# Two-wheel drive robot chassis

## Who needs it
- Schools, clubs and beginners who build a first robot and add their own controller and sensors.
- We make small drives and hobby components on our own lines. The drive unit must also sell alone, as a spare for the common "TT" pattern.

## Goals
- 10,000 chassis a year, sold as a kit.
- Bolted together with a screwdriver and a 5.5 mm spanner.
- The board pattern is revised about once a year.

## Targets
- Assembled, it fits a storage box 200 x 140 x 90 mm.
- At most 500 g with cells.
- Payload 0.3 kg on top, its centre anywhere within 30 mm of the top's middle, without tipping.
- Board area 100 x 120 mm, M3 fixing.
- Turns on the spot in a lane 250 mm wide.
- 0.078 N m rated torque at each wheel. At 6 V, at least 0.25 m/s running free and 0.18 m/s at rated torque.
- Each wheel's travel countable by fork sensors with a 5 mm gap, one pulse per 15 mm or finer.
- A hand leaning on the top with 100 N breaks nothing.
- A held wheel does not strip the drive, and a shorted plug does not burn a lead.
- Dry indoor floors and tables.

## Must mate with
- TT pattern: body 18.8 mm thick and 22.5 mm high. Two M3 holes 17.5 mm apart, 20.5 mm behind the shaft. Locating pip 11 mm behind the shaft. Shaft ends on both sides, 5.4 mm with flats 3.7 mm apart, 36.8 mm tip to tip.
- AA cells (IEC LR6), 6 V in all.
- User's driver: two channels of 1.2 A, 5.5 x 2.1 mm barrel socket with centre positive, 2.54 mm header sockets.

## Shop
- Machining, gear cutting, presses, sheet cutting, casting, plastics and rubber moulding, heat treatment and plating, in house or nearby. Trade suppliers cover standard hardware and electrical parts.

## Design

## What the loads come to

The chassis is estimated at 420 g with cells. With 0.3 kg on top it weighs 0.72 x 9.81 = 7.1 N, so rolling is easy. Three rarer cases set the sizes:

- **Held wheel:** the gears see the motor's full stall torque.
- **Leaning hand:** 100 N over the middle of the axle puts 50 N on each overhung wheel; over one wheel, that wheel takes it all.
- **Payload forward:** the rear support must not lift.

## Where the axle goes

I measure y forward from the rear edge. The decks are 174 mm long, so their middle is at y 87. The axle goes at y 104.5, the ball castor at y 19 and the cells at y 35.5.

Cells and holder (104 g, 69 mm behind the axle) and castor (35 g, 85.5 mm behind) balance 0.3 kg at (0.104 x 69 + 0.035 x 85.5) / 0.3 = 34 mm ahead of the axle. That is 51 mm ahead of the top's middle.

The farthest point from the turning centre is the rear corner, 39.5 mm out and 104.5 mm back. It sweeps a circle of 223 mm.

| Choice | Taken | Alternative | Why it loses |
|---|---|---|---|
| Axle | y 104.5 | y 87 | The same count gives 26 mm ahead of the middle, not 51; with the motors added it only just reaches the 30 asked |
| | | y 140 | Sweeps 291 mm; the lane is 250 |
| Decks | Two, 25 mm apart | One, at motor height | At the 140 mm limit, two 26 mm tyres leave 88 mm between them; a board needs 100 |
| Rear support | Ball castor | Swivelling wheel | Its trail pushes the tail aside on reversing |
| 90-degree drive | Crown gear | Worm, at about 40% efficiency | Wheel falls to 47 rpm, or 0.16 m/s, at rated torque; 0.18 is asked |
| Deck making | Laser-cut sheet | Moulded plate | Every pattern revision would change a tool |

## Decks round the wheels

The 65 mm wheels rise past the lower deck, whose waist is therefore 70 mm wide and 2 mm clear of the tyres. The upper deck is 6.75 mm above the tyres and keeps its full 110 mm. The 25 mm gap also takes the 16 mm high battery holder.

Both decks are 3 mm acrylic. Their screw slots are 3.2 mm wide for M3.

## Turning a corner inside 18.8 mm

The TT body is thinner than a 130-size motor is long (25 mm), and it has a shaft end on each side. The motor must therefore lie behind the gearbox, at right angles to the axle.

The chosen motor runs free at 4,320 rpm on 0.2 A and stalls at 1 A, within the driver's 1.2 A. Its constant is 6 x 0.8 / 452 rad/s = 0.0106 N m/A.

A free speed of 0.25 m/s allows a ratio of up to 58:1. I take 32/8 x 33/11 x 18/11 x 22/9 = 48:1:

- Free: 90 rpm, or 0.31 m/s.
- At 0.078 N m and 65% efficiency: 0.44 A and 63 rpm, or 0.22 m/s.
- Stalled: 0.0106 x 0.8 x 48 x 0.65 = 0.265 N m, 3.4 times the rating.

The pip fixes the second axle 11 mm behind the first, so all the spur meshes share that centre distance. Modules of 0.5, 0.75 and 0.7 with profile shifts make them fit.

At stall the last mesh carries 265 / 7.8 = 34 N. If one tooth takes it on its tip, the root sees an estimated 56 MPa, against acetal's yield of 65. On the floor the tyres should slip first, at about 0.06 N m.

## An overhung wheel on a plastic shaft

With 50 N at the tyre's mid-plane, the flatted shaft sees 50 x 17.1 = 855 N mm where it leaves the journal. Acetal alone would reach about 80 MPa and yield.

A 2.5 mm steel axle therefore runs through the gearbox and 4.5 mm into the wheel's hub. With the hand at the deck's edge, one wheel takes hand and loaded chassis, 107 N. With the whole moment on the axle, it would see 107 x 17.1 / 1.53 = 1,200 MPa. 42CrMo4 hardened to 48 HRC yields at about 1,400 MPa, but the knurl starts at that very section: its notch has to be worked out, and the knurl shortened if need be. A 2 mm axle would bend: the inboard bearing then pushes back with 111 N, and the axle, bare inside the gearbox, would see 111 x 12.8 / 0.785 = 1,800 MPa.

The axle reaches as far into the inboard shaft end, whose flats are plain and full length, as the TT pattern asks. A step and ribs there for the encoder disc would leave 3.5 mm of full flats and take no wheel. The disc therefore stops on a loose sleeve 5 mm long, and ribs in its own hole grip the shaft. A drive sold alone goes without both.

The journals run directly in the ABS housing. In normal use the outboard one sees under 2 MPa, wheel load and tooth force together.

## Hanging the drives from a flat sheet

Each gearbox bears on the deck's underside between two T-shaped tabs. The tab heads rest on top of the deck, and two M3 x 30 screws clamp the stack.

The upper nut lies in a spot face 0.4 mm deep, which stops it turning where a spanner would not reach. The castor's upper screws lie under the battery holder, so their wafer heads sit in flat counterbores 1 mm deep.

## Supply and leads

Four AA cells give 6 V. Shorted, they could drive about 7 A, so a resettable fuse that holds 2 A goes in the minus lead.

That fuse does not trip for a held wheel, while 6 V x 1 A = 6 W heats the motor until it can burn a finger. Each motor is therefore bought with a thermal cut-out in its end cap. Heat opens it, even when part-used cells stall the motor on too little current to trip a fuse.

Motor leads are tucked under the motor straps, which keeps a pull off the solder. They rise through a window in the lower deck and end in 2.54 mm pins. The supply lead's slack is wound round the middle spacer, away from the tyres.

## What each piece is made of

| Pieces | Material | Process |
|---|---|---|
| Decks, tabs, encoder discs | Acrylic | Laser-cut; the lower deck also gets flat-bottomed sinks on the router |
| Gearbox case and cover | ABS | Injection moulded, 0.6 degree draft |
| Pinion, gears, shaft stub, disc sleeve | Acetal | Injection moulded, gates clear of running faces |
| Motor strap | TPU | Injection moulded with two slides |
| Rim | ABS | Injection moulded; two slides form the tyre's bed |
| Tyre | Natural rubber | Compression moulded |
| Output axle | 42CrMo4 | Cut wire, ends chamfered, knurls rolled, hardened, nickel plated, baked against hydrogen cracking |
| Idler axle | Bearing steel | Bought needle roller, 2 x 17.8 mm |
| Motor, castor, holder, cells, fuse, plugs, spacers, screws, nuts | Various | Bought |

At 20,000 of each drive part a year, moulding suits the gears and housings and puts output gear, journal and shaft end in one piece.

## Order of assembly and service

1. In the factory, press the axle into the output gear and lay both in the cover. Add idler axle, third, second and crown gear, then press on the stub. No gear is pressed while it enters a mesh.
2. Close the case, push in the motor with its pinion, and fit strap, disc sleeve and encoder disc.
3. The user lays the lower deck upside down on the tab heads and bolts in both drives.
4. Wheels, the castor's spacers, holder, castor, cells, deck spacers, leads and upper deck follow. The castor's upper screws go in before the holder covers them.

The wheels pull off sideways; motors and castor come off from below.

## Check against the brief

| Target | Verdict |
|---|---|
| Box 200 x 140 x 90 mm | Met: 174 x 126 x 77 mm |
| 500 g with cells | Met on the 420 g estimate |
| 0.3 kg within 30 mm of the middle | Met standing still: 51 mm forward, 34 mm to the nearest side tipping line. Not shown for a hard stop or a start in reverse, which pitch it forward: how gently the user's program must ramp the motors has to be worked out |
| Boards 100 x 120 mm | Met: 100 x 134 mm; boards stand on spacers over the 2.4 mm screw heads |
| 250 mm lane | Met: 223 mm |
| 0.078 N m; 0.25 and 0.18 m/s | Met: 0.31 and 0.22 m/s at 6 V |
| Pulse per 15 mm | Pulse length met: 204 / 16 = 12.8 mm. Fork sensors to be tested: the deck's 5.8 mm windows are too narrow to pass one from above, so it must hang below, on a bracket that isn't in the model yet, and red acrylic may let infrared through; the discs would then need opaque sheet |
| 100 N on top | The axle's plain section holds, over the middle and over one wheel, at 1,200 MPa at most against 1,400; its knurl is open. The castor may have to take 100 + 7 = 107 N; a 10 kg one would fall short, so it is rated 15 kg, or 147 N. The upper deck's bending through its slots, with the hand 55 mm out from the middle spacer, has to be worked out; it may need more spacers or thicker sheet. So has the pressure on the axle's 4.5 mm seat in the hub; the axle may have to reach farther. Decks and hubs to be tested, and the only 0.6 mm of acetal left over the axle at the shaft's flats is to be tested for splitting |
| Held wheel | Teeth to be tested at stall, once the rotor's jolt and warm acetal, which the 56 MPa leaves out, are worked out. That the motor's thermal cut-out opens before the can is too hot to touch, yet not at rated torque, has to be tested |
| Shorted plug | To be tested; first the fuse's trip time must be set against the lead's heating, at 7 A and at the lower current of part-used cells |
| TT, cell and driver interfaces | Met, with 1 A stalled per channel and full flats on both shaft ends; the encoder disc's grip on the inboard one is to be tested |
| Screwdriver and spanner | Met for the nuts; to be tested whether fingers can hold the 4.7 mm spacers against the screws' locking patches; if not, the spacers need 5.5 mm flats to suit the spanner |
| Yearly pattern change | Met: a new cutting file |
| 10,000 a year; dry indoor use | Met by the processes chosen; gearbox unsealed |

Trade-offs I accept:

- Changing cells means taking out the upper deck's five screws.
- There is no switch or brake; pulling the plug stops the robot.
- The plug's grip is too thick for the deck's wire holes, so its lead goes round the rear corner.
- A common dowel may be longer than the idler's 18 mm space and hold the housing open. Only the needle roller may be fitted.

design.py (build123d, millimetres) builds the pieces and their assembly, and ends with product, the parts list, where each made piece names the folder of its shop programs. Its other words: bodies: what moves as one, the first standing still; joins: how the copies of a body hold; joints: a tree, each at 0 in the pose drawn; couples: gears, screws, belts and cables; rolls: how it runs on the floor; cables: drawn only; order: each copy with the way it comes from, and how far; show: about six seconds of the product at work; along: threaded on before the wire is fixed; carries: the load of its use; yearly: how many are made in a year; spec: the ratings, loads, sizes and flows of such a product; drives: what moves each axis; tools: tool points with their payload; tolerances: datums, sizes and fits that matter, by piece. Part 1 of 2:

FILE: design.py
"""Magician two-wheel robot chassis. +x is the robot's right, +y forward from the rear edge, z up from the floor."""
import math

from build123d import *


# ---- Layout
WHEEL_D, TYRE_W, TRACK = 65, 26, 100
AXLE_Y, AXLE_Z = 104.5, WHEEL_D / 2
WHEEL_TURN = 42
SHEET = 3
SPACER_L, SPACER_AF, SPACER_THREAD = 25, 4.7, 8
M3, M3_PITCH = 3, 0.5
CASTOR_Y, CASTOR_HOLES = 19, 40
MOTOR_X = 22.4  # mid-plane of each gearbox

# ---- Both decks
DECK_L, DECK_W, NOSE_R = 174, 110, 73
REAR_W, CLIP_Y = 79, 29
NOSE_CENTRE = DECK_L - NOSE_R
NOSE_Y = NOSE_CENTRE + math.sqrt(NOSE_R**2 - (DECK_W / 2) ** 2)  # where the arch meets the sides
SLOT = 3.2  # holes and slots for M3
SHORT_SLOT, LONG_SLOT = 10.4, 13.2
TEE_ANGLES, TEE_INNER, TEE_OUTER, TEE_BAR = (0, 20, 42), 58.5, 68, 12.4  # sensor slots, about the arch's centre
REAR_POST, MIDDLE_POST = (33, 4.5), (0, 85.5)
FRONT_POST = (TEE_INNER * math.sin(math.radians(TEE_ANGLES[1])), NOSE_CENTRE + TEE_INNER * math.cos(math.radians(TEE_ANGLES[1])))

# ---- Upper deck: one quarter of the pattern, measured from its middle
UPPER_CORNER = 4
PATTERN_Y = 89.5
BAR_ROWS, BAR_STUB = (3.1, 11), 3
INNER_BAR, OUTER_BAR, EXTRA_STUB_X = (6.3, 25.4), (31, 49.7), 40
SQUARE_X, SQUARE_PITCH, SQUARE_Y, SQUARE_HALF, SQUARE_ARM = 27, 17, 22.3, 5.4, 2
DIAGONAL_X, DIAGONAL_PITCH, DIAGONAL_Y = 25.8, 10, 37.5
GRID_PITCH, GRID_Y, LADDER_X, COLUMN_X, COLUMN_OFFSET = 6, 59, 10, 26, 8.7
EDGE_SLOT = (47, 51.3)
WIRE_HOLE, WIRE_HOLES_Y = 6.4, (56, 123, 140, 158)
SPARE_HOLES, NOSE_HOLE_Y, NOSE_SLOT = ((40, 22.5), (39.5, 144)), 170, (40, 153)

# ---- Lower deck
LOWER_CORNER = 1
WAIST_W, RECESS_Y, RECESS_CHAMFER = 70, (64, 144), 5
REAR_NOTCH = (8.6, 2.5)
DISC_WINDOW, DISC_X = (5.8, 24), 6
LEAD_WINDOW, LEAD_WINDOW_Y = (8, 6.5), 70
SECOND_TABS_Y = 56  # a second set of tab slots
NOSE_BORE, NOSE_BORE_Y = 7.5, 149.3
KEEL_SLOT, KEEL_SLOT_Y = 22.5, 129.5
SLANT_SLOTS = ((20, 124.5, 23, 45), (14.5, 151.5, LONG_SLOT, -45), (14.3, 37, LONG_SLOT, 45))  # x, y, length, angle
LOWER_HOLES = ((29.5, 29.5), (8, CASTOR_Y), (0, 63.5))
SPOT_D, CASTOR_SINK = 6.5, 1
NUT_POCKET_X, NUT_POCKET = 7.4, 0.4  # spot faces in the underside: each clears an upper motor nut's flat by 0.15 and keeps it from turning

# ---- Motor tab and encoder disc
TAB_W, TAB_HEAD, TAB_BELOW, TAB_CORNER, TAB_PLAY = 12, (16, 4), 13, 2.5, 0.4
TAB_HOLE, TAB_SLOT = 3.6, 4.4  # wide, so that the head can be set down on the deck before the bolts are tightened
DISC_D, DISC_TEETH, DISC_GAP, DISC_DEPTH = 26, 16, 2.2, 4

# ---- Gearbox, in its own frame: z is the output axis, outboard; x forward; z = 0 is the joint of the halves
DRAFT = 0.6
BOX_H, BOX_T, BOX_NOSE, BOX_BACK, BOX_WALL = 22.5, 18.8, 11.2, 26, 1.2  # TT gearmotor body
BOX_NOSE_R, BOX_BACK_R, BOX_EDGE_R = 5, 1.6, 0.5
BOX_FLOOR = BOX_T / 2 - BOX_WALL
BOLT_X, BOLT_SPAN, BOLT_HOLE, BOLT_BOSS = -20.5, 17.5, 3.1, 5.4  # TT gearmotor fixing
LUG_W, LUG_L, LUG_T, LUG_HOLE = 5, 5, 2.6, 2.6
NECK_L, NECK_D, NECK_T = 11, 22.3, 17.4
HOOK_X, HOOK_L, HOOK_W, HOOK_LIP, HOOK_GAP, HOOK_T = -31, 2, 3, 1, 1.3, 1
PEG_AT, REAR_PEG_AT, PEG_D, PEG_L, PEG_POST = (8.2, 8.4), (-24, 9.2), 1.6, 2.5, 2
SOCKET_BOSS, SOCKET_L = 3.7, 7.5
CASE_SCREW_AT, CASE_SCREW_D, CASE_SCREW_L, CASE_BOSS = (-23.2, 5.2), 1.7, 14, 4
CASE_PILOT, CASE_CLEAR, CASE_SINK = 1.35, 1.9, (3.5, 1.8)
CASE_SEAT = BOX_T / 2 - CASE_SINK[1]
PIP_D, PIP_H, RING_D, RING_H = 4.2, 1.5, 9, 0.5  # on the cover, round the idler axle and the shaft
SHAFT_D, SHAFT_FLATS, SHAFT_END = 5.4, 3.7, 18.4  # TT gearmotor shaft
JOURNAL_BORE, JOURNAL_END, STUB_JOURNAL_END, COLLAR_D, COLLAR_STEP = 6.8, 10.5, 9.9, 8.6, 0.2
RUN, END_PLAY, SLIP = 0.2, 0.15, 0.1  # mouldings: clearance, end play each way, play in a seat
BEARING_PLAY, PIN_PLAY = 0.1, 0.05  # on the diameter: gear bores and journals; the idler axle's seats
JOURNAL_D, THRUST = JOURNAL_BORE - BEARING_PLAY, BOX_FLOOR - END_PLAY
STUB_COLLAR = THRUST - BOX_WALL
GRIP = 0.04  # interference of acetal on a steel shaft, before its knurl
SEAT_BAND = (-0.05, 0.02)  # under and over, on those seats: the widest still grips the smallest knurl
HUB_RIB, HUB_BITE = 0.4, 0.1  # V crush ribs in the wheel's socket, and how far each stands into the shaft
DISC_SEAT, DISC_SLEEVE_D = MOTOR_X - DISC_X - SHEET / 2, 8  # the encoder disc stops on a loose sleeve, so that the stub's flats stay plain
DISC_BITE = 0.1  # how far each V rib in the disc's hole stands into the stub
LEAD_IN = 0.3
AXLE_D, IDLER_AXLE_L = 2, 17.8  # the idler is a DIN 5402 needle roller
OUTPUT_AXLE_D, OUTPUT_AXLE_L = 2.5, 30  # reaches into both shaft ends, and so into the wheel's hub
IDLER_FOOT = 8  # the floor of the idler axle's seat in the case, from the joint of the halves
AXLE_INBOARD, KNURL_L = 15, 4.5  # the output axle's end, from the joint of the halves; the knurl at each end
TIP_CORE, AXLE_STOP, STOP_VENT, SLEEVE_D = 1.7, 1, 1, 3.7  # in both shaft ends the axle is pressed home on a vented web

# ---- Gears: 32/8 x 33/11 x 18/11 x 22/9 = 48, packed with plastic-safe grease
# Each mesh is as coarse and wide as a stalled wheel asks: 10, 18 and 34 N on the spur teeth. Taken by one tooth on its tip,
# that is 47, 46 and 56 MPa at the root, against acetal's yield of 65; the rated torque gives 17 MPa at most.
# All play together opens the centres by 0.18 at most, which leaves contact ratios over 1.1.
PRESSURE, BACKLASH, ROOT_ROUND = 20, 0.1, 0.3  # the root's radius is in modules
IDLER_X = -11  # TT gearmotor: under its locating pip
Z_MOTOR, Z_CROWN, CROWN_MODULE, MOTOR_SHIFT = 8, 32, 0.5, 0.2
Z_CROWN_PINION, Z_SECOND, SECOND_MODULE, CROWN_SHIFT = 11, 33, 0.5, 0.3  # each shift is the pinion's; its wheel takes what spans the centres
Z_SECOND_PINION, Z_THIRD, THIRD_MODULE, SECOND_SHIFT = 11, 18, 0.75, 0.2
Z_THIRD_PINION, Z_OUTPUT, OUTPUT_MODULE, THIRD_SHIFT = 9, 22, 0.7, 0.3
RATIO = Z_CROWN * Z_SECOND * Z_THIRD * Z_OUTPUT / (Z_MOTOR * Z_CROWN_PINION * Z_SECOND_PINION * Z_THIRD_PINION)
HUB_D, CROWN_HUB_D = 4.6, 6.6  # the crown gear's thrust ring, and the hub that it stands proud of
CROWN_FOOT, CROWN_DISC, CROWN_TIPS, CROWN_RING, CROWN_D = -6.4, (-4.1, -2.75), -1.7, (7.75, 8.85), 17.8
SECOND_WHEEL, THIRD_WHEEL, OUTPUT_WHEEL = (-1.2, 0.7), (1.2, 3.6), (4, THRUST - COLLAR_STEP)  # the third wheel turns ahead of the motor's pinion
OUTPUT_RECESS, OUTPUT_RECESS_DEEP = (2.6, 5.2), 1.5  # cores the wide output wheel
PINION_L, PINION_END = 4.5, 0.8
GATE_R, GATE_DIMPLE = 4.6, (1.8, 0.4)  # the mark of each pin gate lies sunk, clear of the thrust faces

# ---- 130-size motor: shaft along +z from the front face
CAN_D, CAN_FLATS, CAN_L, CAN_WALL, CAP_L = 20.1, 15.1, 20, 0.5, 5
FRONT_BOSS, REAR_BOSS, BUSH = (6.1, 1.6), (10, 2), (4.6, 1.5)
ROTOR_SHAFT, ROTOR_OUT, ROTOR_BACK, ROTOR_PLAY = 2, 6.2, 28, 0.1
ROTOR_D, STACK, MAGNET, COMMUTATOR_D = 13, (-13.5, -4.5), (-15.5, -2.5), 3.6
TERMINAL_X, TERMINAL_OUT, TERMINAL_Z, BRUSH_T, BRUSH_W = 5, 9.6, -22.3, 0.2, 1.8
CAN_TAB, TAB_SLIT = (1.4, 2, 2), (0.8, 1.5)  # the can's tabs, and the slits beside them: width, length in the can
VOLTS, FREE_RPM, FREE_AMPS, STALL_AMPS, EFFICIENCY, RATED_TORQUE = 6, 4320, 0.2, 1, 0.65, 0.078
STRAP_T, STRAP_W, STRAP_EYE, STRAP_END, STRAP_STRETCH = 1, 6.4, 14, -27, 0.5

# ---- Wheel: z is its axis, outboard, from the tyre's mid-plane
RIM_D, BED_D, RIM_IN, RIM_OUT, FLANGE_T = 52, 49, -11.6, 12.8, 1.5
WELL_R, LIP_R, MOUTH_R, FLANGE_LEAN = 22.2, 23.6, 23.2, 0.3
SPOKES, SPOKE_TIP, SPOKE_FLARE, SPOKE_T, WINDOW_R = 5, 6, 15, 2.5, 5
FACE_Z = (10, 8.4)  # the spokes' face at the dish and at the rim
DISH_D, DISH_Z, CAP_D, CAP_Z = 15, 6, 8, 8.6
WHEEL_HUB_D, RIB_T, RIB_R, RIB_Z = 8.8, 1.3, 14, -6
BED_Z = (RIM_IN + FLANGE_T + FLANGE_LEAN, RIM_OUT - FLANGE_T - FLANGE_LEAN)
HUB_END = MOTOR_X + JOURNAL_END - TRACK / 2
TYRE_STRETCH, TYRE_CROWN, TYRE_SHOULDER = 0.55, 1.6, 1.5  # the bore is 2 % under the bed
TYRE_WALL, BEAD_W, BEAD_RIB = 2.4, 2.2, (1.2, 1)  # a hollow shell, its beads between the flanges and two ribs on the bed
BEAD_Z = (BED_Z[0] + BEAD_W, BED_Z[1] - BEAD_W)
DROPS, DROP_ROW, DROP_W, DROP_L, DROP_TAIL, GROOVE_W, GROOVE_DEEP = 20, 5.3, 7.2, 11.4, 3.4, 1.3, 0.7
CENTRE_LINE, CENTRE_LINE_Z = 0.5, 0.5
NOTCHES, NOTCH_W, NOTCH_L, NOTCH_DEEP = 30, 1.4, 2.6, 2.3

# ---- Ball castor: z = 0 is the flange's top
BALL_D, BED_BALL_D = 15.875, 2.4
BED_RINGS = ((0, 1), (20, 6), (40, 11), (60, 15))  # degrees from the top, balls
CASTOR_D, CASTOR_T, CASTOR_FLANGE_D, CASTOR_EAR_R, CASTOR_HOLE = 26.4, 0.8, 31, 4.2, 3.6
CASTOR_SKIRT, CASTOR_NOSE_D, CASTOR_NOSE, CUP_T, CUP_DEEP = 12.5, 19.5, 15, 0.6, 9

# ---- Battery holder for four IEC LR6 (AA) cells
CELL_D, CELL_L, CELL_PIP, CELL_PITCH = 14.3, 50.3, (5.1, 1.2), 15
HOLDER_Y, HOLDER_L, HOLDER_W, HOLDER_H = 35.5, 62, 57.6, 16
HOLDER_FLOOR, HOLDER_WALL, HOLDER_END, HOLDER_RIB, HOLDER_LIP = 1.6, 1.2, 1.4, 3, 50
FINGER_NOTCH, LIP_SLIT = (13.5, 7.5), (2.6, 9)  # width, height above the base
HOLDER_EDGE_R = 0.6
EYELET_D, EYELET_HEAD, EYELET_T, LINK_T = 2.4, 4.5, 0.5, 0.3
SPRING_WIRE, SPRING_R, SPRING_TURNS, SPRING_PRESS = 0.6, (4.4, 2), 3, 0.2  # drawn as fitted; free, it is about 4 longer
CELL_Z = HOLDER_FLOOR + CELL_D / 2
BAYS = [(k - 1.5) * CELL_PITCH for k in range(4)]
HOLDER_SCREWS = (BAYS[0], BAYS[2])
END_FACE = HOLDER_W / 2 - HOLDER_END
CONTACT_X = END_FACE - LINK_T - EYELET_T

# ---- Leads, tucked between the decks
WIRE_D, WIRE_BEND, MOTOR_LOOP_Y = 1.3, 5, 27
SUPPLY_TURNS, SUPPLY_COIL_R = 2.5, 4.2  # the supply lead's slack is wound round the middle spacer
PLUG_GRIP, PLUG_BARREL, PLUG_BORE, PLUG_AT = (9, 22), (5.5, 9.5), 2.1, (0, 102)
JUMPER_W, JUMPER_L, JUMPER_PIN, JUMPER_Y, JUMPER_X = 2.54, 14, (0.64, 6), 36, (17, 13)
FUSE, FUSE_AT = (6, 24, 2), (21, 90)

# ---- Fasteners: ISO 7045 and 7046 screws, wafer-head screws, ISO 4032 nuts
PAN_HEAD, WAFER_HEAD, TAPPING_HEAD, SUNK_HEAD_D, SUNK_BELOW = (5.6, 2.4), (6, 0.8), (3.2, 1.4), 5.5, 0.1
DECK_SCREW_L, MOTOR_SCREW_L, HOLDER_SCREW_L = 6, 30, 10
NUT_AF, NUT_T = 5.5, 2.4

# ---- Levels
LOWER_Z = AXLE_Z + BOX_H / 2
FLOOR_Z = LOWER_Z + SHEET
UPPER_Z = FLOOR_Z + SPACER_L
CASTOR_Z = LOWER_Z - SPACER_L
BALL_Z = BALL_D / 2 - CASTOR_Z
TAB_Y = AXLE_Y + BOLT_X
TAB_XS = (MOTOR_X - (BOX_T + SHEET) / 2, MOTOR_X + (BOX_T + SHEET) / 2)
POSTS = [MIDDLE_POST, *[(side * x, y) for x, y in (REAR_POST, FRONT_POST) for side in (-1, 1)]]
CASTOR_POSTS = [(side * CASTOR_HOLES / 2, CASTOR_Y) for side in (-1, 1)]
NUT_POCKETS = [(side * NUT_POCKET_X, TAB_Y) for side in (-1, 1)]

UP = (Align.CENTER, Align.CENTER, Align.MIN)
DOWN = (Align.CENTER, Align.CENTER, Align.MAX)
SLOPE = math.tan(math.radians(DRAFT))


def pair(x, y):
    """A place and its mirror image across the x axis."""
    return [(x, y), (x, -y)]


def polar(radius, degrees):
    return radius * math.cos(math.radians(degrees)), radius * math.sin(math.radians(degrees))


def corners_at(sketch, points):
    return [v for v in sketch.vertices() if any(math.dist((v.X, v.Y), p) < 0.01 for p in points)]


def slot_path(points):
    """A round-ended slot along straight moves."""
    with BuildSketch(mode=Mode.PRIVATE) as slot:
        for a, b in zip(points, points[1:]):
            with Locations(((a[0] + b[0]) / 2, (a[1] + b[1]) / 2)):
                SlotCenterToCenter(math.dist(a, b), SLOT, rotation=math.degrees(math.atan2(b[1] - a[1], b[0] - a[0])))
    return slot.sketch


def double_d(diameter, flats):
    with BuildSketch(mode=Mode.PRIVATE) as section:
        Circle(diameter / 2)
        Rectangle(2 * diameter, flats, mode=Mode.INTERSECT)
    return section.sketch


def grip_places(bite):
    """The tips of four ribs on the flats and flanks of a socket for the TT shaft, x outward."""
    return [Rot(0, 0, angle) * Pos((SHAFT_FLATS if angle % 180 else SHAFT_D) / 2 - bite, 0) for angle in range(0, 360, 90)]


def turned(points):
    """A solid of revolution about z from (radius, z) corners; a third number rounds that corner."""
    with BuildPart(mode=Mode.PRIVATE) as solid:
        with BuildSketch(Plane.XZ) as section:
            with BuildLine():
                Polyline(*[p[:2] for p in points], close=True)
            make_face()
            for p in points:
                if len(p) == 3:
                    fillet(corners_at(section, [p[:2]]), p[2])
        revolve(axis=Axis.Z)
    return solid.part


def bore(diameter, z0, z1, slope=0):
    """A hole up z with a lead-in at z0; it narrows by slope."""
    r = diameter / 2
    return turned([(0, z0), (r + LEAD_IN, z0), (r, z0 + LEAD_IN), (r - slope * (z1 - z0), z1), (0, z1)])


# ======================================================================== acrylic
def deck_outline(half):
    """The arch, and the corners of the right side from the rear edge forward, mirrored."""
    with BuildSketch(mode=Mode.PRIVATE) as outline:
        with BuildLine():
            Polyline(*[(-x, y) for x, y in reversed(half)], *half)
            ThreePointArc(half[-1], (0, DECK_L), (-half[-1][0], half[-1][1]))
        make_face()
    return outline.sketch


def pattern_quarter():
    near, far = BAR_ROWS
    knee = SQUARE_HALF - SLOT / 2
    with BuildSketch(mode=Mode.PRIVATE) as elbow:
        add(slot_path([(-SQUARE_HALF, -SQUARE_ARM), (-SQUARE_HALF, knee - SLOT / 2)]))
        add(slot_path([(SLOT / 2 - knee, SQUARE_HALF), (SQUARE_ARM, SQUARE_HALF)]))
        Polygon((-knee, knee), (-knee, 0), (-knee - SLOT, 0), (-knee - SLOT, knee + SLOT), (0, knee + SLOT), (0, knee), align=None)
        fillet(corners_at(elbow, [(-knee - SLOT, knee + SLOT)]), SLOT)
    with BuildSketch(mode=Mode.PRIVATE) as quarter:
        for hooked, plain in (INNER_BAR, OUTER_BAR[::-1]):
            add(slot_path([(hooked, near + BAR_STUB), (hooked, near), (plain, near)]))
            add(slot_path([(plain, far - BAR_STUB), (plain, far), (hooked, far)]))
        with Locations((SQUARE_X, SQUARE_Y)), GridLocations(SQUARE_PITCH, 0, 3, 1):
            Circle(SLOT / 2)
        with Locations((SQUARE_X, SQUARE_Y)), GridLocations(SQUARE_PITCH, 0, 3, 1), PolarLocations(0, 2):
            add(elbow.sketch)
        with Locations((DIAGONAL_X, DIAGONAL_Y)), GridLocations(DIAGONAL_PITCH, 0, 5, 1):
            SlotOverall(LONG_SLOT, SLOT, rotation=-45)
        with Locations((LADDER_X, GRID_Y)), GridLocations(0, GRID_PITCH, 1, 5):
            SlotOverall(SHORT_SLOT, SLOT)
        with Locations((COLUMN_X, GRID_Y)):
            with GridLocations(GRID_PITCH, 0, 3, 1):
                Circle(SLOT / 2)
            with GridLocations(GRID_PITCH, 2 * COLUMN_OFFSET, 3, 2):
                SlotOverall(SHORT_SLOT, SLOT, rotation=90)
        with Locations(EDGE_SLOT), GridLocations(GRID_PITCH, 0, 2, 1):
            SlotOverall(LONG_SLOT, SLOT, rotation=90)
    return quarter.sketch


def make_upper_deck():
    """The mounting plate for the buyer's boards and sensors."""
    quarter = pattern_quarter()
    with BuildSketch() as openings:
        with Locations((0, PATTERN_Y)):
            add(quarter)
        mirror(about=Plane.XZ.offset(-PATTERN_Y))
        add(slot_path([(EXTRA_STUB_X, PATTERN_Y + BAR_ROWS[0]), (EXTRA_STUB_X, PATTERN_Y + BAR_ROWS[0] + BAR_STUB)]))
        with Locations(NOSE_SLOT):
            SlotOverall(SHORT_SLOT, SLOT, rotation=90)
        with Locations(REAR_POST, *SPARE_HOLES):
            Circle(SLOT / 2)
        mirror(about=Plane.YZ)
        with Locations(MIDDLE_POST, (0, NOSE_HOLE_Y)):
            Circle(SLOT / 2)
        with Locations(*[(0, y) for y in WIRE_HOLES_Y]):
            Circle(WIRE_HOLE / 2)
    with BuildPart() as deck:
        with BuildSketch() as plan:
            add(deck_outline([(REAR_W / 2, 0), (DECK_W / 2, CLIP_Y), (DECK_W / 2, NOSE_Y)]))
            fillet(plan.vertices(), UPPER_CORNER)
            add(openings.sketch, mode=Mode.SUBTRACT)
        extrude(amount=SHEET)
    return deck.part


def make_lower_deck():
    """Carries motors, castor and holder; the wheels rise through the recesses at its waist."""
    side, waist, step = DECK_W / 2, WAIST_W / 2, RECESS_CHAMFER
    rear, front = RECESS_Y
    half = [(REAR_W / 2, 0), (side, CLIP_Y), (side, rear), (waist + step, rear), (waist, rear + step), (waist, front - step),
            (waist + step, front - step), (waist + 2 * step, front), (side, front), (side, NOSE_Y)]
    with BuildSketch() as tee:
        add(slot_path([(0, TEE_INNER), (0, TEE_OUTER)]))
        with Locations((0, TEE_OUTER)):
            SlotOverall(TEE_BAR, SLOT)
    with BuildSketch() as openings:
        with Locations(*[Location((0, NOSE_CENTRE), -angle) for angle in TEE_ANGLES]):
            add(tee.sketch)
        for x, y, length, angle in SLANT_SLOTS:
            with Locations((x, y)):
                SlotOverall(length, SLOT, rotation=angle)
        with Locations(*[(x, y) for x in TAB_XS for y in (TAB_Y, SECOND_TABS_Y)]):
            Rectangle(SHEET + TAB_PLAY, TAB_W + TAB_PLAY)
        with Locations((waist, TAB_Y)):  # the outer tab's slot is open to the wheel
            Rectangle(SHEET, TAB_W + TAB_PLAY)
        with Locations((DISC_X, AXLE_Y)):
            RectangleRounded(*DISC_WINDOW, SHEET / 2)
        with Locations(REAR_POST, MIDDLE_POST, CASTOR_POSTS[1], *LOWER_HOLES, *[(0, HOLDER_Y + y) for y in HOLDER_SCREWS]):
            Circle(SLOT / 2)
        mirror(about=Plane.YZ)
        with Locations((0, KEEL_SLOT_Y)):
            SlotOverall(KEEL_SLOT, SLOT, rotation=90)
        with Locations((0, NOSE_BORE_Y)):
            Circle(NOSE_BORE / 2)
        with Locations((0, LEAD_WINDOW_Y)):
            Rectangle(*LEAD_WINDOW)
        Rectangle(REAR_NOTCH[0], 2 * REAR_NOTCH[1])
    with BuildPart() as deck:
        with BuildSketch() as plan:
            add(deck_outline(half))
            fillet(plan.vertices(), LOWER_CORNER)
            add(openings.sketch, mode=Mode.SUBTRACT)
        extrude(amount=SHEET)
        with Locations(*[(x, y, SHEET) for x, y in CASTOR_POSTS]):
            Cylinder(SPOT_D / 2, CASTOR_SINK, align=DOWN, mode=Mode.SUBTRACT)
        with Locations(*NUT_POCKETS):
            Cylinder(SPOT_D / 2, NUT_POCKET, align=UP, mode=Mode.SUBTRACT)
    return deck.part


def make_motor_tab():
    """The origin lies midway between the bolts, at the axle's height."""
    shoulder = FLOOR_Z - AXLE_Z
    with BuildPart() as tab:
        with BuildSketch() as plan:
            with Locations((0, shoulder)):
                Rectangle(TAB_W, shoulder + TAB_BELOW, align=(Align.CENTER, Align.MAX))
                Rectangle(*TAB_HEAD, align=(Align.CENTER, Align.MIN))
            rows = plan.vertices().group_by(Axis.Y)
            fillet(rows[0] + rows[-1], TAB_CORNER)
            with Locations((0, -BOLT_SPAN / 2)):
                Circle(TAB_HOLE / 2, mode=Mode.SUBTRACT)
            with Locations((0, BOLT_SPAN / 2)):
                SlotOverall(TAB_SLOT, TAB_HOLE, rotation=90, mode=Mode.SUBTRACT)
        extrude(amount=SHEET)
    return tab.part


def make_encoder_disc():
    """Pushed home on its sleeve; ribs in its hole grip the stub, whose flats drive it."""
    with BuildPart() as disc:
        with BuildSketch():
            Circle(DISC_D / 2)
            with PolarLocations(DISC_D / 2, DISC_TEETH):
                SlotOverall(2 * DISC_DEPTH, DISC_GAP, mode=Mode.SUBTRACT)
            hole = double_d(SHAFT_D + SLIP, SHAFT_FLATS + SLIP)
            add(hole.face().fillet_2d(LEAD_IN, hole.vertices()), mode=Mode.SUBTRACT)
            with Locations(*grip_places(DISC_BITE)):
                Polygon((0, 0), *pair(HUB_RIB, -1.5 * HUB_RIB), align=None)
        extrude(amount=SHEET)
    return disc.part


# ======================================================================== gearbox housing
def box_plan(inset):
    with BuildSketch(mode=Mode.PRIVATE) as plan:
        with Locations(((BOX_NOSE - BOX_BACK) / 2, 0)):
            Rectangle(BOX_NOSE + BOX_BACK - 2 * inset, BOX_H - 2 * inset)
        fillet(plan.vertices().group_by(Axis.X)[-1], BOX_NOSE_R - inset)
        fillet(plan.vertices().group_by(Axis.X)[0], BOX_BACK_R - inset / 2)
    return plan.sketch


def neck_half(diameter, flats, x0, x1):
    """Half of a flat-sided round bar along x, its ends drafted."""
    with BuildPart(mode=Mode.PRIVATE) as bar:
        with BuildSketch():
            with Locations(((x0 + x1) / 2, 0)):
                Rectangle(x1 - x0, 2 * diameter)
        extrude(amount=flats / 2, taper=DRAFT)
        Cylinder(diameter / 2, 4 * abs(x0), rotation=(0, 90, 0), mode=Mode.INTERSECT)
    return bar.part


def motor_room(beyond=1):
    return neck_half(CAN_D + SLIP, CAN_FLATS + SLIP, -BOX_BACK - NECK_L - beyond, -BOX_BACK)


def gear_room(nose_boss):
    """The hollow of one half, round the bosses in its corners."""
    screw_x, screw_y = CASE_SCREW_AT
    with BuildPart(mode=Mode.PRIVATE) as room:
        extrude(box_plan(BOX_WALL), amount=BOX_FLOOR, taper=DRAFT)
        fillet(room.faces().sort_by(Axis.Z)[-1].edges(), BOX_WALL / 3)
        with BuildSketch():
            with Locations((BOLT_X + BOLT_BOSS / 2, (BOLT_SPAN - BOLT_BOSS) / 2)):
                RectangleRounded(BOX_H, BOX_H, BOLT_BOSS / 2, align=(Align.MAX, Align.MIN))
            with Locations((screw_x + CASE_BOSS / 2, screw_y - CASE_BOSS / 2)):
                RectangleRounded(BOX_H, BOX_H, CASE_BOSS / 2, align=(Align.MAX, Align.MIN))
            with Locations((PEG_AT[0] - nose_boss / 2, PEG_AT[1] - nose_boss / 2)):
                RectangleRounded(BOX_H, BOX_H, nose_boss / 2, align=(Align.MIN, Align.MIN))
            mirror(about=Plane.XZ)
        extrude(amount=BOX_T / 2, dir=(0, 0, 1), taper=-DRAFT, mode=Mode.SUBTRACT)
    return room.part


def hook_window():
    """Where the mould's core passes through the neck to form the underside of the hook."""
    with BuildPart(mode=Mode.PRIVATE) as window:
        with Locations((HOOK_X + HOOK_L / 2, 0, CAN_FLATS / 2 - 1)):
            Box(HOOK_LIP + LEAD_IN, HOOK_W + 2 * LEAD_IN, (NECK_T - CAN_FLATS) / 2 + 1 + HOOK_GAP, align=(Align.MIN, Align.CENTER, Align.MIN))
    return window.part


def housing_half(nose_boss):
    """What case and cover have in common: open side down on z = 0."""
    with BuildPart(mode=Mode.PRIVATE) as half:
        extrude(box_plan(0), amount=BOX_T / 2, taper=DRAFT)
        fillet(half.faces().sort_by(Axis.Z)[-1].edges(), BOX_EDGE_R)
        add(neck_half(NECK_D, NECK_T, -BOX_BACK - NECK_L, -BOX_BACK + BOX_WALL))
        with Locations((BOX_NOSE + LUG_L / 2 - BOX_WALL / 4, 0, 0)):
            Box(LUG_L + BOX_WALL / 2, LUG_W, LUG_T / 2, align=UP)
        with Locations((BOX_NOSE + LUG_L / 2, 0, 0)):
            Cylinder(LUG_HOLE / 2, LUG_T, mode=Mode.SUBTRACT)
        with Locations((HOOK_X, 0, NECK_T / 2)):  # hook for the strap
            Box(HOOK_L, HOOK_W, HOOK_GAP, align=UP)
        with Locations((HOOK_X + HOOK_LIP / 2, 0, NECK_T / 2 + HOOK_GAP)):
            Box(HOOK_L + HOOK_LIP, HOOK_W, HOOK_T, align=UP)
        chamfer(half.faces().sort_by(Axis.Z)[-1].edges().sort_by(Axis.X)[0], 0.8 * HOOK_T)
        for hollow in (gear_room(nose_boss), motor_room(), hook_window()):
            add(hollow, mode=Mode.SUBTRACT)
        with Locations((-BOX_BACK, 0, 0)):  # centres the motor's boss, and lets its pinion through
            Cylinder((FRONT_BOSS[0] + SLIP) / 2, 4 * BOX_WALL, rotation=(0, 90, 0), mode=Mode.SUBTRACT)
        add(bore(JOURNAL_BORE, BOX_FLOOR, BOX_T), mode=Mode.SUBTRACT)
        with Locations(*pair(BOLT_X, BOLT_SPAN / 2)):
            Cone(BOLT_HOLE / 2 + BOX_T / 2 * SLOPE, BOLT_HOLE / 2, BOX_T / 2, align=UP, mode=Mode.SUBTRACT)
    return half.part


def make_gearbox_case():
    """The inboard half, with the pegs and the screws' pilot holes."""
    seat = -CROWN_FOOT  # the mesh presses the crown gear on it
    with BuildPart() as case:
        add(housing_half(PEG_POST))
        with Locations((IDLER_X, 0, seat)):
            Cylinder(HUB_D / 2, BOX_FLOOR - seat, align=UP)
        with Locations((IDLER_X, 0)):
            add(bore(AXLE_D + PIN_PLAY, seat, IDLER_FOOT), mode=Mode.SUBTRACT)
        with Locations(*pair(*PEG_AT), *pair(*REAR_PEG_AT)):
            add(turned([(0, 0), (PEG_D / 2, 0), (PEG_D / 2, LEAD_IN - PEG_L), (PEG_D / 2 - LEAD_IN, -PEG_L), (0, -PEG_L)]))
        with Locations(*[(x, y, BOX_T / 2) for x, y in pair(*REAR_PEG_AT)]):  # the corners are cored out, under the motor tab
            Cone((PEG_D + RUN) / 2 - SOCKET_L * SLOPE, (PEG_D + RUN) / 2, SOCKET_L, align=DOWN, mode=Mode.SUBTRACT)
        with Locations(*pair(*CASE_SCREW_AT)):
            add(bore(CASE_PILOT, 0, CASE_SCREW_L - CASE_SEAT + 1), mode=Mode.SUBTRACT)
    return case.part


def make_gearbox_cover():
    """The outboard half, with the peg sockets and the sunk screw seats."""
    with BuildPart() as cover:
        add(housing_half(SOCKET_BOSS))
        with BuildSketch(Plane.XY.offset(BOX_T / 2)):  # lengthens the wheel's bearing
            Circle(RING_D / 2)
            Circle(JOURNAL_BORE / 2, mode=Mode.SUBTRACT)
        extrude(amount=RING_H)
        with Locations((IDLER_X, 0, BOX_T / 2)):
            Cylinder(PIP_D / 2, PIP_H, align=UP)
        with Locations((IDLER_X, 0)):
            add(bore(AXLE_D + PIN_PLAY, BOX_FLOOR, IDLER_AXLE_L - IDLER_FOOT + RUN), mode=Mode.SUBTRACT)
        with Locations(*pair(*PEG_AT), *pair(*REAR_PEG_AT)):
            add(bore(PEG_D + SLIP + 2 * PEG_L * SLOPE, 0, SOCKET_L, SLOPE), mode=Mode.SUBTRACT)
        with Locations(*[(x, y, BOX_FLOOR) for x, y in pair(*CASE_SCREW_AT)]):  # wall round the sunk heads
            Cylinder(CASE_SINK[0] / 2 + 0.9, CASE_SINK[1], align=DOWN)
        with Locations(*[(x, y, BOX_T / 2) for x, y in pair(*CASE_SCREW_AT)]):
            Cylinder(CASE_SINK[0] / 2, CASE_SINK[1], align=DOWN, mode=Mode.SUBTRACT)
        with Locations(*pair(*CASE_SCREW_AT)):
            Cone(CASE_CLEAR / 2 + CASE_SEAT * SLOPE, CASE_CLEAR / 2, CASE_SEAT, align=UP, mode=Mode.SUBTRACT)
    return cover.part


STRAP_BACK = -BOX_BACK - CAN_L - CAP_L + STRAP_STRETCH  # where it bears on the end cap


def strap_side(offset):
    """The strap's inner face seen from the side, moved outward by offset."""
    leg, root = NECK_T / 2 + offset, CAN_FLATS / 2 + LEAD_IN + offset
    upper = [(STRAP_BACK - offset, root), (-BOX_BACK - NECK_L - 1, leg), (STRAP_END, leg + RUN)]
    with BuildSketch(mode=Mode.PRIVATE) as side:
        with BuildLine():
            Polyline(*upper, *[(x, -z) for x, z in reversed(upper)], close=True)
        make_face()
        fillet(side.vertices().group_by(Axis.X)[0], 0.8 + offset)
    return side.sketch


def make_motor_strap():
    """Shorter than it sits by STRAP_STRETCH, so it presses the motor into the neck."""
    with BuildPart() as strap:
        with BuildSketch(Plane.XZ):
            add(strap_side(STRAP_T))
            add(strap_side(0), mode=Mode.SUBTRACT)
        extrude(amount=STRAP_EYE, both=True)
        with BuildSketch(Plane.YZ.offset(STRAP_END)):
            Rectangle(STRAP_W, 2 * NECK_T)
            Circle(STRAP_EYE / 2)
        extrude(amount=-BOX_BACK - CAN_L, mode=Mode.INTERSECT)
        with Locations((STRAP_BACK, 0, 0)):
            Cylinder(REAR_BOSS[0] / 2 + RUN, 4 * STRAP_T, rotation=(0, 90, 0), mode=Mode.SUBTRACT)
        with Locations((HOOK_X + HOOK_L / 2, 0, 0)):  # eyes for the hooks
            Box(2 * HOOK_L + HOOK_LIP, HOOK_W + RUN, 2 * NECK_T, align=(Align.MAX, Align.CENTER, Align.CENTER), mode=Mode.SUBTRACT)
    return strap.part


# ======================================================================== gears
def involute(angle):
    return math.tan(angle) - angle


def wheel_shift(teeth, pinion_teeth, module, pinion_shift):
    """The profile shift with which a wheel and its pinion span the two axles."""
    pressure, both = math.radians(PRESSURE), teeth + pinion_teeth
    working = math.acos(module * both / 2 * math.cos(pressure) / -IDLER_X)
    return both * (involute(working) - involute(pressure)) / (2 * math.tan(pressure)) - pinion_shift


def half_tooth(teeth, module, shift, radius):
    """Half the angle of an involute tooth at that radius, in degrees."""
    pressure, pitch = math.radians(PRESSURE), module * teeth / 2
    thick = module * (math.pi / 2 + 2 * shift * math.tan(pressure)) - BACKLASH / 2
    there = math.acos(min(1, pitch * math.cos(pressure) / radius))
    return math.degrees(thick / (2 * pitch) + involute(pressure) - involute(there))


def gear_outline(teeth, module, shift):
    """A spur gear with one tooth on +x; the flanks run radially from the base circle into rounded roots."""
    pitch = module * teeth / 2
    tip, base, root = pitch + module * (1 + shift), pitch * math.cos(math.radians(PRESSURE)), pitch - module * (1.25 - shift)
    flank = [(r, half_tooth(teeth, module, shift, r)) for r in (base, (base + tip) / 2, tip)]
    foot, step, edges = flank[0][1], 360 / teeth, []
    for at in (k * step for k in range(teeth)):
        rise, fall = ([polar(r, at + side * half) for r, half in flank] for side in (-1, 1))
        edges += [Edge.make_line(polar(root, at - foot), rise[0]), Edge.make_three_point_arc(*rise), Edge.make_line(rise[-1], fall[-1]),
                  Edge.make_three_point_arc(*fall), Edge.make_line(fall[0], polar(root, at + foot)),
                  Edge.make_line(polar(root, at + foot), polar(root, at + step - foot))]
    outline = Face(Wire(edges))
    return outline.fillet_2d(ROOT_ROUND * module, [v for v in outline.vertices() if math.hypot(v.X, v.Y) < root + 0.01])


def toothed(teeth, module, shift, z0, z1):
    return Solid.extrude(gear_outline(teeth, module, shift).moved(Location((0, 0, z0))), (0, 0, z1 - z0))


def toothed_wheel(teeth, pinion_teeth, module, pinion_shift, z0, z1):
    return toothed(teeth, module, wheel_shift(teeth, pinion_teeth, module, pinion_shift), z0, z1)


def gate_dimple(z):
    """In a wheel's inboard face."""
    across, deep = GATE_DIMPLE
    with BuildPart(mode=Mode.PRIVATE) as dimple:
        with Locations((GATE_R, 0, z)):
            Cone(across / 2, (across - deep) / 2, deep, align=UP)
    return dimple.part


def crown_tooth():
    """A face-gear tooth on +x: at each radius, the rack that rolls on the motor's pinion there."""
    with BuildPart(mode=Mode.PRIVATE) as tooth:
        for radius in CROWN_RING:
            rolling = radius * Z_MOTOR / Z_CROWN
            lean = math.tan(math.acos(CROWN_MODULE * Z_MOTOR / 2 * math.cos(math.radians(PRESSURE)) / rolling))
            half = math.pi * radius / Z_CROWN - rolling * math.radians(half_tooth(Z_MOTOR, CROWN_MODULE, MOTOR_SHIFT, rolling)) - BACKLASH / 2
            root, tip = (half - lean * (z + rolling) for z in (CROWN_DISC[1], CROWN_TIPS))
            with BuildSketch(Plane.YZ.offset(radius)):
                Polygon((-root, CROWN_DISC[1]), (root, CROWN_DISC[1]), (tip, CROWN_TIPS), (-tip, CROWN_TIPS), align=None)
        loft(ruled=True)
    return tooth.part


def make_motor_pinion():
    """Pressed on until the motor's shaft meets its closed end; the shaft's knurl is drawn smooth"""
    with BuildPart() as pinion:
        add(toothed(Z_MOTOR, CROWN_MODULE, MOTOR_SHIFT, 0, PINION_L))
        add(bore(ROTOR_SHAFT - GRIP, 0, PINION_L - PINION_END), mode=Mode.SUBTRACT)
    return pinion.part


def make_crown_gear():
    """Turns the drive through 90 degrees; loose on the idler axle."""
    top, land = THIRD_WHEEL[0] - END_PLAY, CROWN_FOOT + GATE_DIMPLE[1]
    with BuildPart() as gear:
        add(turned([(0, CROWN_FOOT), (HUB_D / 2, CROWN_FOOT), (HUB_D / 2, land), (CROWN_HUB_D / 2, land), (CROWN_HUB_D / 2, CROWN_DISC[0], LEAD_IN),
                    (CROWN_D / 2, CROWN_DISC[0]), (CROWN_D / 2, CROWN_DISC[1]), (0, CROWN_DISC[1])]))
        tooth = crown_tooth()
        with PolarLocations(0, Z_CROWN):
            add(tooth)
        add(toothed(Z_CROWN_PINION, SECOND_MODULE, CROWN_SHIFT, CROWN_DISC[1], top))
        add(bore(AXLE_D + BEARING_PLAY, CROWN_FOOT, top), mode=Mode.SUBTRACT)
    return gear.part


def make_second_gear():
    """Loose on the output axle."""
    top = OUTPUT_WHEEL[0] - END_PLAY
    with BuildPart() as gear:
        add(toothed_wheel(Z_SECOND, Z_CROWN_PINION, SECOND_MODULE, CROWN_SHIFT, *SECOND_WHEEL))
        add(toothed(Z_SECOND_PINION, THIRD_MODULE, SECOND_SHIFT, SECOND_WHEEL[1], top))
        add(bore(OUTPUT_AXLE_D + BEARING_PLAY, SECOND_WHEEL[0], top), mode=Mode.SUBTRACT)
        add(gate_dimple(SECOND_WHEEL[0]), mode=Mode.SUBTRACT)
    return gear.part


def make_third_gear():
    """Loose on the idler axle, between the crown gear and the cover."""
    with BuildPart() as gear:
        add(toothed_wheel(Z_THIRD, Z_SECOND_PINION, THIRD_MODULE, SECOND_SHIFT, *THIRD_WHEEL))
        add(toothed(Z_THIRD_PINION, OUTPUT_MODULE, THIRD_SHIFT, THIRD_WHEEL[1], THRUST))
        add(bore(AXLE_D + BEARING_PLAY, THIRD_WHEEL[0], THRUST), mode=Mode.SUBTRACT)
        add(gate_dimple(THIRD_WHEEL[0]), mode=Mode.SUBTRACT)
    return gear.part


def shaft_end(collar_from, journal_end):
    """Thrust collar, journal and TT shaft end."""
    with BuildPart(mode=Mode.PRIVATE) as end:
        with Locations((0, 0, journal_end)):
            Cylinder(SHAFT_D / 2, SHAFT_END - journal_end, align=UP)
        with BuildSketch(Plane.YZ):
            Rectangle(SHAFT_FLATS, SHAFT_END, align=(Align.CENTER, Align.MIN))
        extrude(amount=SHAFT_D, both=True, mode=Mode.INTERSECT)
        chamfer(end.faces().sort_by(Axis.Z)[-1].edges(), LEAD_IN)
        add(turned([(0, collar_from), (COLLAR_D / 2, collar_from), (COLLAR_D / 2, THRUST), (JOURNAL_D / 2, THRUST),
                    (JOURNAL_D / 2, journal_end - LEAD_IN), (JOURNAL_D / 2 - LEAD_IN, journal_end), (0, journal_end)]))
    return end.part


def axle_seat(mouth, floor):
    """A drafted way to the press seat of the axle's knurl, the vent through the web that stops the axle, and the core from the tip."""
    seat, knurl, web, core = (OUTPUT_AXLE_D - GRIP) / 2, floor - KNURL_L, floor + AXLE_STOP, TIP_CORE / 2
    way = seat + (knurl - mouth) * SLOPE
    return turned([(0, mouth), (way + LEAD_IN, mouth), (way, mouth + LEAD_IN), (seat, knurl), (seat, floor), (STOP_VENT / 2, floor), (STOP_VENT / 2, web),
                   (core - (SHAFT_END - web) * SLOPE, web), (core, SHAFT_END), (0, SHAFT_END)])


def make_output_gear():
    """Pressed home on the axle before it meets any other gear; the axle's length sets the shaft's end play."""
    face, (hub, rim) = OUTPUT_WHEEL[0], OUTPUT_RECESS
    with BuildPart() as gear:
        add(toothed_wheel(Z_OUTPUT, Z_THIRD_PINION, OUTPUT_MODULE, THIRD_SHIFT, *OUTPUT_WHEEL))
        add(turned([(hub, face), (rim, face), (rim - LEAD_IN, face + OUTPUT_RECESS_DEEP, LEAD_IN), (hub + LEAD_IN, face + OUTPUT_RECESS_DEEP, LEAD_IN)]), mode=Mode.SUBTRACT)
        add(shaft_end(OUTPUT_WHEEL[1], JOURNAL_END))
        add(axle_seat(face, OUTPUT_AXLE_L - AXLE_INBOARD), mode=Mode.SUBTRACT)
    return gear.part


def make_shaft_stub():
    """The inboard shaft end, pressed home on the axle; its sleeve carries the second gear's end thrust."""
    foot = END_PLAY - SECOND_WHEEL[0]
    with BuildPart() as stub:
        add(turned([(0, foot), (SLEEVE_D / 2, foot), (SLEEVE_D / 2 + (STUB_COLLAR - foot) * SLOPE, STUB_COLLAR), (0, STUB_COLLAR)]))
        add(shaft_end(STUB_COLLAR, STUB_JOURNAL_END))
        add(axle_seat(foot, AXLE_INBOARD), mode=Mode.SUBTRACT)
    return stub.part


def make_disc_sleeve():
    """Between the stub's journal and the encoder disc; it leaves room for a fork sensor's arm beside the gearbox."""
    with BuildPart() as sleeve:
        with BuildSketch():
            Circle(DISC_SLEEVE_D / 2)
            add(double_d(SHAFT_D + SLIP, SHAFT_FLATS + SLIP), mode=Mode.SUBTRACT)
        extrude(amount=DISC_SEAT - STUB_JOURNAL_END)
    return sleeve.part


def pin(diameter, length):
    with BuildPart(mode=Mode.PRIVATE) as rod:
        Cylinder(diameter / 2, length, align=UP)
        chamfer(rod.edges().filter_by(GeomType.CIRCLE), diameter / 10)
    return rod.part


def make_output_axle():
    """Hardened, as it carries the overhung wheel; its knurls rise to 2.56, which the second gear's bore passes, and are drawn smooth"""
    return pin(OUTPUT_AXLE_D, OUTPUT_AXLE_L)


def make_idler_axle():
    """Shut in between the blind seats of case and cover; it is drawn at its longest, as its tolerance is all minus."""
    return pin(AXLE_D, IDLER_AXLE_L)


# ======================================================================== wheel
def spoke_window():
    """The opening between the spokes on +x and the next one."""
    step = 360 / SPOKES
    tip = (math.sqrt(WELL_R**2 - (SPOKE_TIP / 2) ** 2), SPOKE_TIP / 2)
    flare, middle = math.tan(math.radians(SPOKE_FLARE)), math.tan(math.radians(step / 2))
    x = (tip[1] + tip[0] * flare) / (middle + flare)
    apex, other = (x, x * middle), polar(WELL_R, step - math.degrees(math.atan2(tip[1], tip[0])))
    with BuildSketch(mode=Mode.PRIVATE) as window:
        with BuildLine():
            Polyline(other, apex, tip)
            ThreePointArc(tip, polar(WELL_R, step / 2), other)
        make_face()
        fillet(corners_at(window, [apex]), WINDOW_R)
    return window.sketch


def make_rim():
    hub, dish, bed, flange = WHEEL_HUB_D / 2, DISH_D / 2, BED_D / 2, RIM_D / 2
    under, socket = DISH_Z - SPOKE_T + 0.5, MOTOR_X + SHAFT_END + RUN - TRACK / 2
    with BuildPart() as ribs:
        with BuildSketch(Plane.XY.offset(FACE_Z[1])):
            with PolarLocations(RIB_R / 2 + 1, SPOKES):
                Rectangle(RIB_R, RIB_T + 2 * SLOPE * (FACE_Z[1] - RIB_Z))
        extrude(amount=RIB_Z - FACE_Z[1], taper=DRAFT)
        add(turned([(hub - 1, RIB_Z), (hub + 0.5, RIB_Z), (RIB_R, FACE_Z[1] - 1), (RIB_R, FACE_Z[1]), (dish + 1, FACE_Z[1]), (dish + 1, under + 1), (hub - 1, under + 1)]), mode=Mode.INTERSECT)
    with BuildPart() as rim:
        add(turned([(0, CAP_Z), (CAP_D / 2, CAP_Z, 0.8), (CAP_D / 2 + RUN, DISH_Z), (dish - 0.5, DISH_Z, 0.8), (dish, FACE_Z[0], 0.6),
                    (WELL_R, FACE_Z[1]), (WELL_R + RUN, RIM_OUT - 1.8), (LIP_R - LEAD_IN, RIM_OUT - 1.2), (LIP_R, RIM_OUT),
                    (flange, RIM_OUT, 0.6), (flange, RIM_OUT - FLANGE_T), (bed, BED_Z[1]), (bed, BED_Z[0]),
                    (flange, RIM_IN + FLANGE_T), (flange, RIM_IN), (MOUTH_R, RIM_IN, 0.8), (WELL_R, FACE_Z[1] - SPOKE_T),
                    (dish + 2, FACE_Z[0] - SPOKE_T), (dish + 1.5, under, 1), (hub + LEAD_IN, under), (hub, HUB_END), (0, HUB_END)]))
        for z, inward in zip(BEAD_Z, (1, -1)):  # ribs that keep the tyre's beads against the flanges
            wide, high = BEAD_RIB
            add(turned([(bed, z), (bed + high, z + inward * FLANGE_LEAN), (bed + high, z + inward * (wide - FLANGE_LEAN)), (bed, z + inward * wide)]))
        with BuildSketch(Plane.XY.offset(under)):
            with PolarLocations(0, SPOKES):
                add(spoke_window())
        extrude(amount=RIM_OUT, mode=Mode.SUBTRACT)
        add(ribs.part)
        with BuildSketch(Plane.XY.offset(HUB_END)):  # socket for the TT shaft: its flats drive; its draft wedges, and its ribs grip even at the loose limit
            add(double_d(SHAFT_D + SLIP, SHAFT_FLATS + SLIP))
        extrude(amount=socket - HUB_END, taper=DRAFT, mode=Mode.SUBTRACT)
        chamfer(rim.faces().sort_by(Axis.Z)[0].inner_wires()[0].edges(), LEAD_IN)
        with BuildSketch(Plane.XY.offset(socket)):
            with Locations(*grip_places(HUB_BITE)):
                Polygon((0, 0), *pair(HUB_RIB, -1.5 * HUB_RIB), align=None)
        extrude(amount=HUB_END + 2 * LEAD_IN - socket)
        add(turned([(0, socket), (SHAFT_FLATS / 2 - RUN, socket), (SHAFT_FLATS / 2 - 2 * RUN, DISH_Z), (0, DISH_Z)]), mode=Mode.SUBTRACT)
    return rim.part


def teardrop(inset):
    """Head toward +x."""
    with BuildSketch(mode=Mode.PRIVATE) as drop:
        head, tail = DROP_W / 2 - inset, DROP_TAIL / 2 - inset
        a, b = (DROP_L - DROP_W) / 2, (DROP_TAIL - DROP_L) / 2
        angle = math.degrees(math.acos((tail - head) / (a - b)))
        (hx, hy), (tx, ty) = polar(head, angle), polar(tail, angle)
        with BuildLine():
            ThreePointArc((a + hx, -hy), (a + head, 0), (a + hx, hy))
            Line((a + hx, hy), (b + tx, ty))
            ThreePointArc((b + tx, ty), (b - tail, 0), (b + tx, -ty))
            Line((b + tx, -ty), (a + hx, -hy))
        make_face()
    return drop.sketch


def tyre_section(inset):
    """The tyre's cross-section, its tread lowered by inset."""
    side, seat, ledge = TYRE_W / 2, BED_D / 2 - TYRE_STRETCH, RIM_D / 2
    crown, shoulder = WHEEL_D / 2 - inset, WHEEL_D / 2 - TYRE_CROWN - inset
    roof, eaves = WHEEL_D / 2 - TYRE_WALL, (WHEEL_D / 2 - TYRE_CROWN / 2 - TYRE_WALL, side - TYRE_WALL)
    with BuildSketch(mode=Mode.PRIVATE) as hollow:
        with BuildLine():
            Polyline(eaves, (ledge, BEAD_Z[1]), (seat, BEAD_Z[1]), (seat, BEAD_Z[0]), (ledge, BEAD_Z[0]), (eaves[0], -eaves[1]))
            ThreePointArc((eaves[0], -eaves[1]), (roof, 0), eaves)
        make_face()
        fillet(corners_at(hollow, pair(*eaves)), TYRE_WALL / 3)
    with BuildSketch(mode=Mode.PRIVATE) as section:
        with BuildLine():
            Polyline((shoulder, side), (ledge, side), (ledge, RIM_OUT - FLANGE_T), (seat, BED_Z[1]), (seat, BED_Z[0]),
                     (ledge, RIM_IN + FLANGE_T), (ledge, -side), (shoulder, -side))
            ThreePointArc((shoulder, -side), (crown, 0), (shoulder, side))
        make_face()
        fillet(corners_at(section, pair(shoulder, side)), TYRE_SHOULDER)
        add(hollow.sketch, mode=Mode.SUBTRACT)
    return section.sketch

def make_tyre():
    outer, repeats = WHEEL_D / 2, math.gcd(DROPS, NOTCHES)
    arc = 360 / repeats
    with BuildPart() as grooves:
        with BuildSketch(Plane.YZ.offset(outer - NOTCH_DEEP)):
            with Locations(*pair(0, DROP_ROW)):
                add(teardrop(0))
                add(teardrop(GROOVE_W), mode=Mode.SUBTRACT)
        extrude(amount=2 * NOTCH_DEEP)
    with BuildPart() as notches:
        with BuildSketch(Plane.YZ.offset(outer - NOTCH_DEEP)):
            with Locations(*pair(0, TYRE_W / 2)):
                SlotOverall(2 * NOTCH_L, NOTCH_W, rotation=90)
        extrude(amount=2 * NOTCH_DEEP)
    with BuildPart() as tread:  # one repeat of the pattern
        with BuildSketch(Plane.XZ):
            add(tyre_section(0))
            with Locations(*pair(outer, CENTRE_LINE_Z)):  # two fine lines beside the centre rib
                Circle(CENTRE_LINE / 2, mode=Mode.SUBTRACT)
        revolve(axis=Axis.Z, revolution_arc=arc)
        with PolarLocations(0, DROPS // repeats + 1, 0, arc, endpoint=True):
            add(grooves.part, mode=Mode.SUBTRACT)
        revolve(Plane.XZ * tyre_section(GROOVE_DEEP), Axis.Z, arc)  # the grooves' floor
        with PolarLocations(0, NOTCHES // repeats, 180 / NOTCHES, arc):
            add(notches.part, mode=Mode.SUBTRACT)
    with BuildPart() as tyre:
        with PolarLocations(0, repeats):
            add(tread.part)
    return tyre.part


# ======================================================================== bought: motor
def can_section(inset):
    return double_d(CAN_D - 2 * inset, CAN_FLATS - 2 * inset)


def make_motor_can():
    with BuildPart() as can:
        extrude(can_section(0), amount=-CAN_L)
        fillet(can.faces().sort_by(Axis.Z)[-1].edges(), 0.9)
        Cylinder(FRONT_BOSS[0] / 2, FRONT_BOSS[1], align=UP)
        with BuildSketch(Plane.XY.offset(-CAN_WALL)):
            add(can_section(CAN_WALL))
        extrude(amount=-CAN_L, mode=Mode.SUBTRACT)
        Cylinder(BUSH[0] / 2, 2 * FRONT_BOSS[1], mode=Mode.SUBTRACT)
        with GridLocations(CAN_D - 2, 0, 2, 1), Locations((0, 0, -CAN_L)):  # tabs, bent into the end cap
            Box(*CAN_TAB, align=DOWN)
        with GridLocations(CAN_D, CAN_TAB[1] + TAB_SLIT[0], 2, 2), Locations((0, 0, -CAN_L)):
            Box(2 * CAN_TAB[0], TAB_SLIT[0], TAB_SLIT[1], align=UP, mode=Mode.SUBTRACT)
    return can.part


def make_motor_end_cap():
    back = -CAN_L - CAP_L
    with BuildPart() as cap:
        with BuildSketch(Plane.XY.offset(-CAN_L)):
            add(can_section(0))
        extrude(amount=-CAP_L)
        fillet(cap.faces().sort_by(Axis.Z)[0].edges(), 0.9)
        with BuildSketch(Plane.XY.offset(-CAN_L)):
            add(can_section(2))
        extrude(amount=1 - CAP_L, mode=Mode.SUBTRACT)
        with Locations((0, 0, back)):
            Cylinder(REAR_BOSS[0] / 2, REAR_BOSS[1], align=DOWN)
            Cylinder(BUSH[0] / 2, 2 * BUSH[1], mode=Mode.SUBTRACT)
            Cylinder(ROTOR_SHAFT / 2 + RUN, 4 * REAR_BOSS[1], mode=Mode.SUBTRACT)
        with GridLocations(CAN_D - 0.7, 0, 2, 1), Locations((0, 0, -CAN_L)):
            Box(2.7, *CAN_TAB[1:], align=DOWN, mode=Mode.SUBTRACT)
        with GridLocations(CAN_D, CAN_TAB[1] + TAB_SLIT[0], 2, 2), Locations((0, 0, -CAN_L)):
            Box(2 * CAN_TAB[0], TAB_SLIT[0], CAP_L, align=DOWN, mode=Mode.SUBTRACT)
        with GridLocations(2 * TERMINAL_X, 0, 2, 1), Locations((0, -CAN_FLATS / 2, TERMINAL_Z)):
            Box(BRUSH_T, 2 * CAP_L, BRUSH_W, mode=Mode.SUBTRACT)
    return cap.part


def make_motor_bush():
    with BuildPart() as bush:
        Cylinder(BUSH[0] / 2, BUSH[1], align=UP)
        Hole(ROTOR_SHAFT / 2 + 0.02)
    return bush.part


def make_motor_magnet():
    with BuildPart() as magnet:
        with BuildSketch(Plane.XY.offset(MAGNET[0])):
            Circle(CAN_D / 2 - CAN_WALL)
            Circle(ROTOR_D / 2 + 0.4, mode=Mode.SUBTRACT)
            Polygon((0, 0), polar(CAN_D, -45), polar(CAN_D, 45), align=None, mode=Mode.INTERSECT)
        extrude(amount=MAGNET[1] - MAGNET[0])
    return magnet.part


def make_motor_clip():
    """The spring that wedges the two magnets apart."""
    y = CAN_FLATS / 2 - CAN_WALL
    with BuildPart() as clip:
        with BuildSketch(Plane.XY.offset(STACK[0])):
            Polygon((LEAD_IN - y, y - LEAD_IN), (y - LEAD_IN, y - LEAD_IN), (y - 0.6, y), (0.6 - y, y), align=None)
        extrude(amount=STACK[1] - STACK[0])
    return clip.part


def make_motor_brush():
    """A leaf on the commutator; its tail is the solder terminal."""
    x = (COMMUTATOR_D + BRUSH_T) / 2
    path = [(TERMINAL_X, -TERMINAL_OUT), (TERMINAL_X, -4.5), (x, -1.5), (x, 2)]
    with BuildPart() as brush:
        with BuildSketch():
            with BuildLine():
                Polyline(*[(u + BRUSH_T / 2, v) for u, v in path], *[(u - BRUSH_T / 2, v) for u, v in reversed(path)], close=True)
            make_face()
        extrude(amount=BRUSH_W / 2, both=True)
    return brush.part


def make_motor_rotor():
    with BuildPart() as rotor:
        with BuildSketch(Plane.XY.offset(STACK[0])):
            Circle(ROTOR_D / 2)
            Circle(ROTOR_D / 2 - 1, mode=Mode.SUBTRACT)
            with PolarLocations(ROTOR_D / 2, 3, 60):
                Rectangle(3, 2, mode=Mode.SUBTRACT)
            with PolarLocations(0, 3):
                Rectangle(ROTOR_D / 2 - 0.5, 2, align=(Align.MIN, Align.CENTER))
            Circle(COMMUTATOR_D / 2)
        extrude(amount=STACK[1] - STACK[0])
        with Locations((0, 0, -ROTOR_BACK)):
            Cylinder(ROTOR_SHAFT / 2, ROTOR_BACK + ROTOR_OUT, align=UP)
        chamfer(rotor.edges().group_by(Axis.Z)[-1], RUN)
        with Locations((0, 0, BUSH[1] - CAN_L - CAP_L + ROTOR_PLAY)):  # commutator, and the thrust sleeve at the front
            Cylinder(COMMUTATOR_D / 2, CAN_L + CAP_L - BUSH[1] - ROTOR_PLAY, align=UP)
    return rotor.part


def make_motor_coil():
    with BuildPart() as coil:
        with BuildSketch(Plane.YZ.offset(2.4)):
            with Locations((0, sum(STACK) / 2)):
                RectangleRounded(5.4, STACK[1] - STACK[0] + 4, 2)
                Rectangle(2, STACK[1] - STACK[0], mode=Mode.SUBTRACT)
        extrude(amount=2.3)
    return coil.part
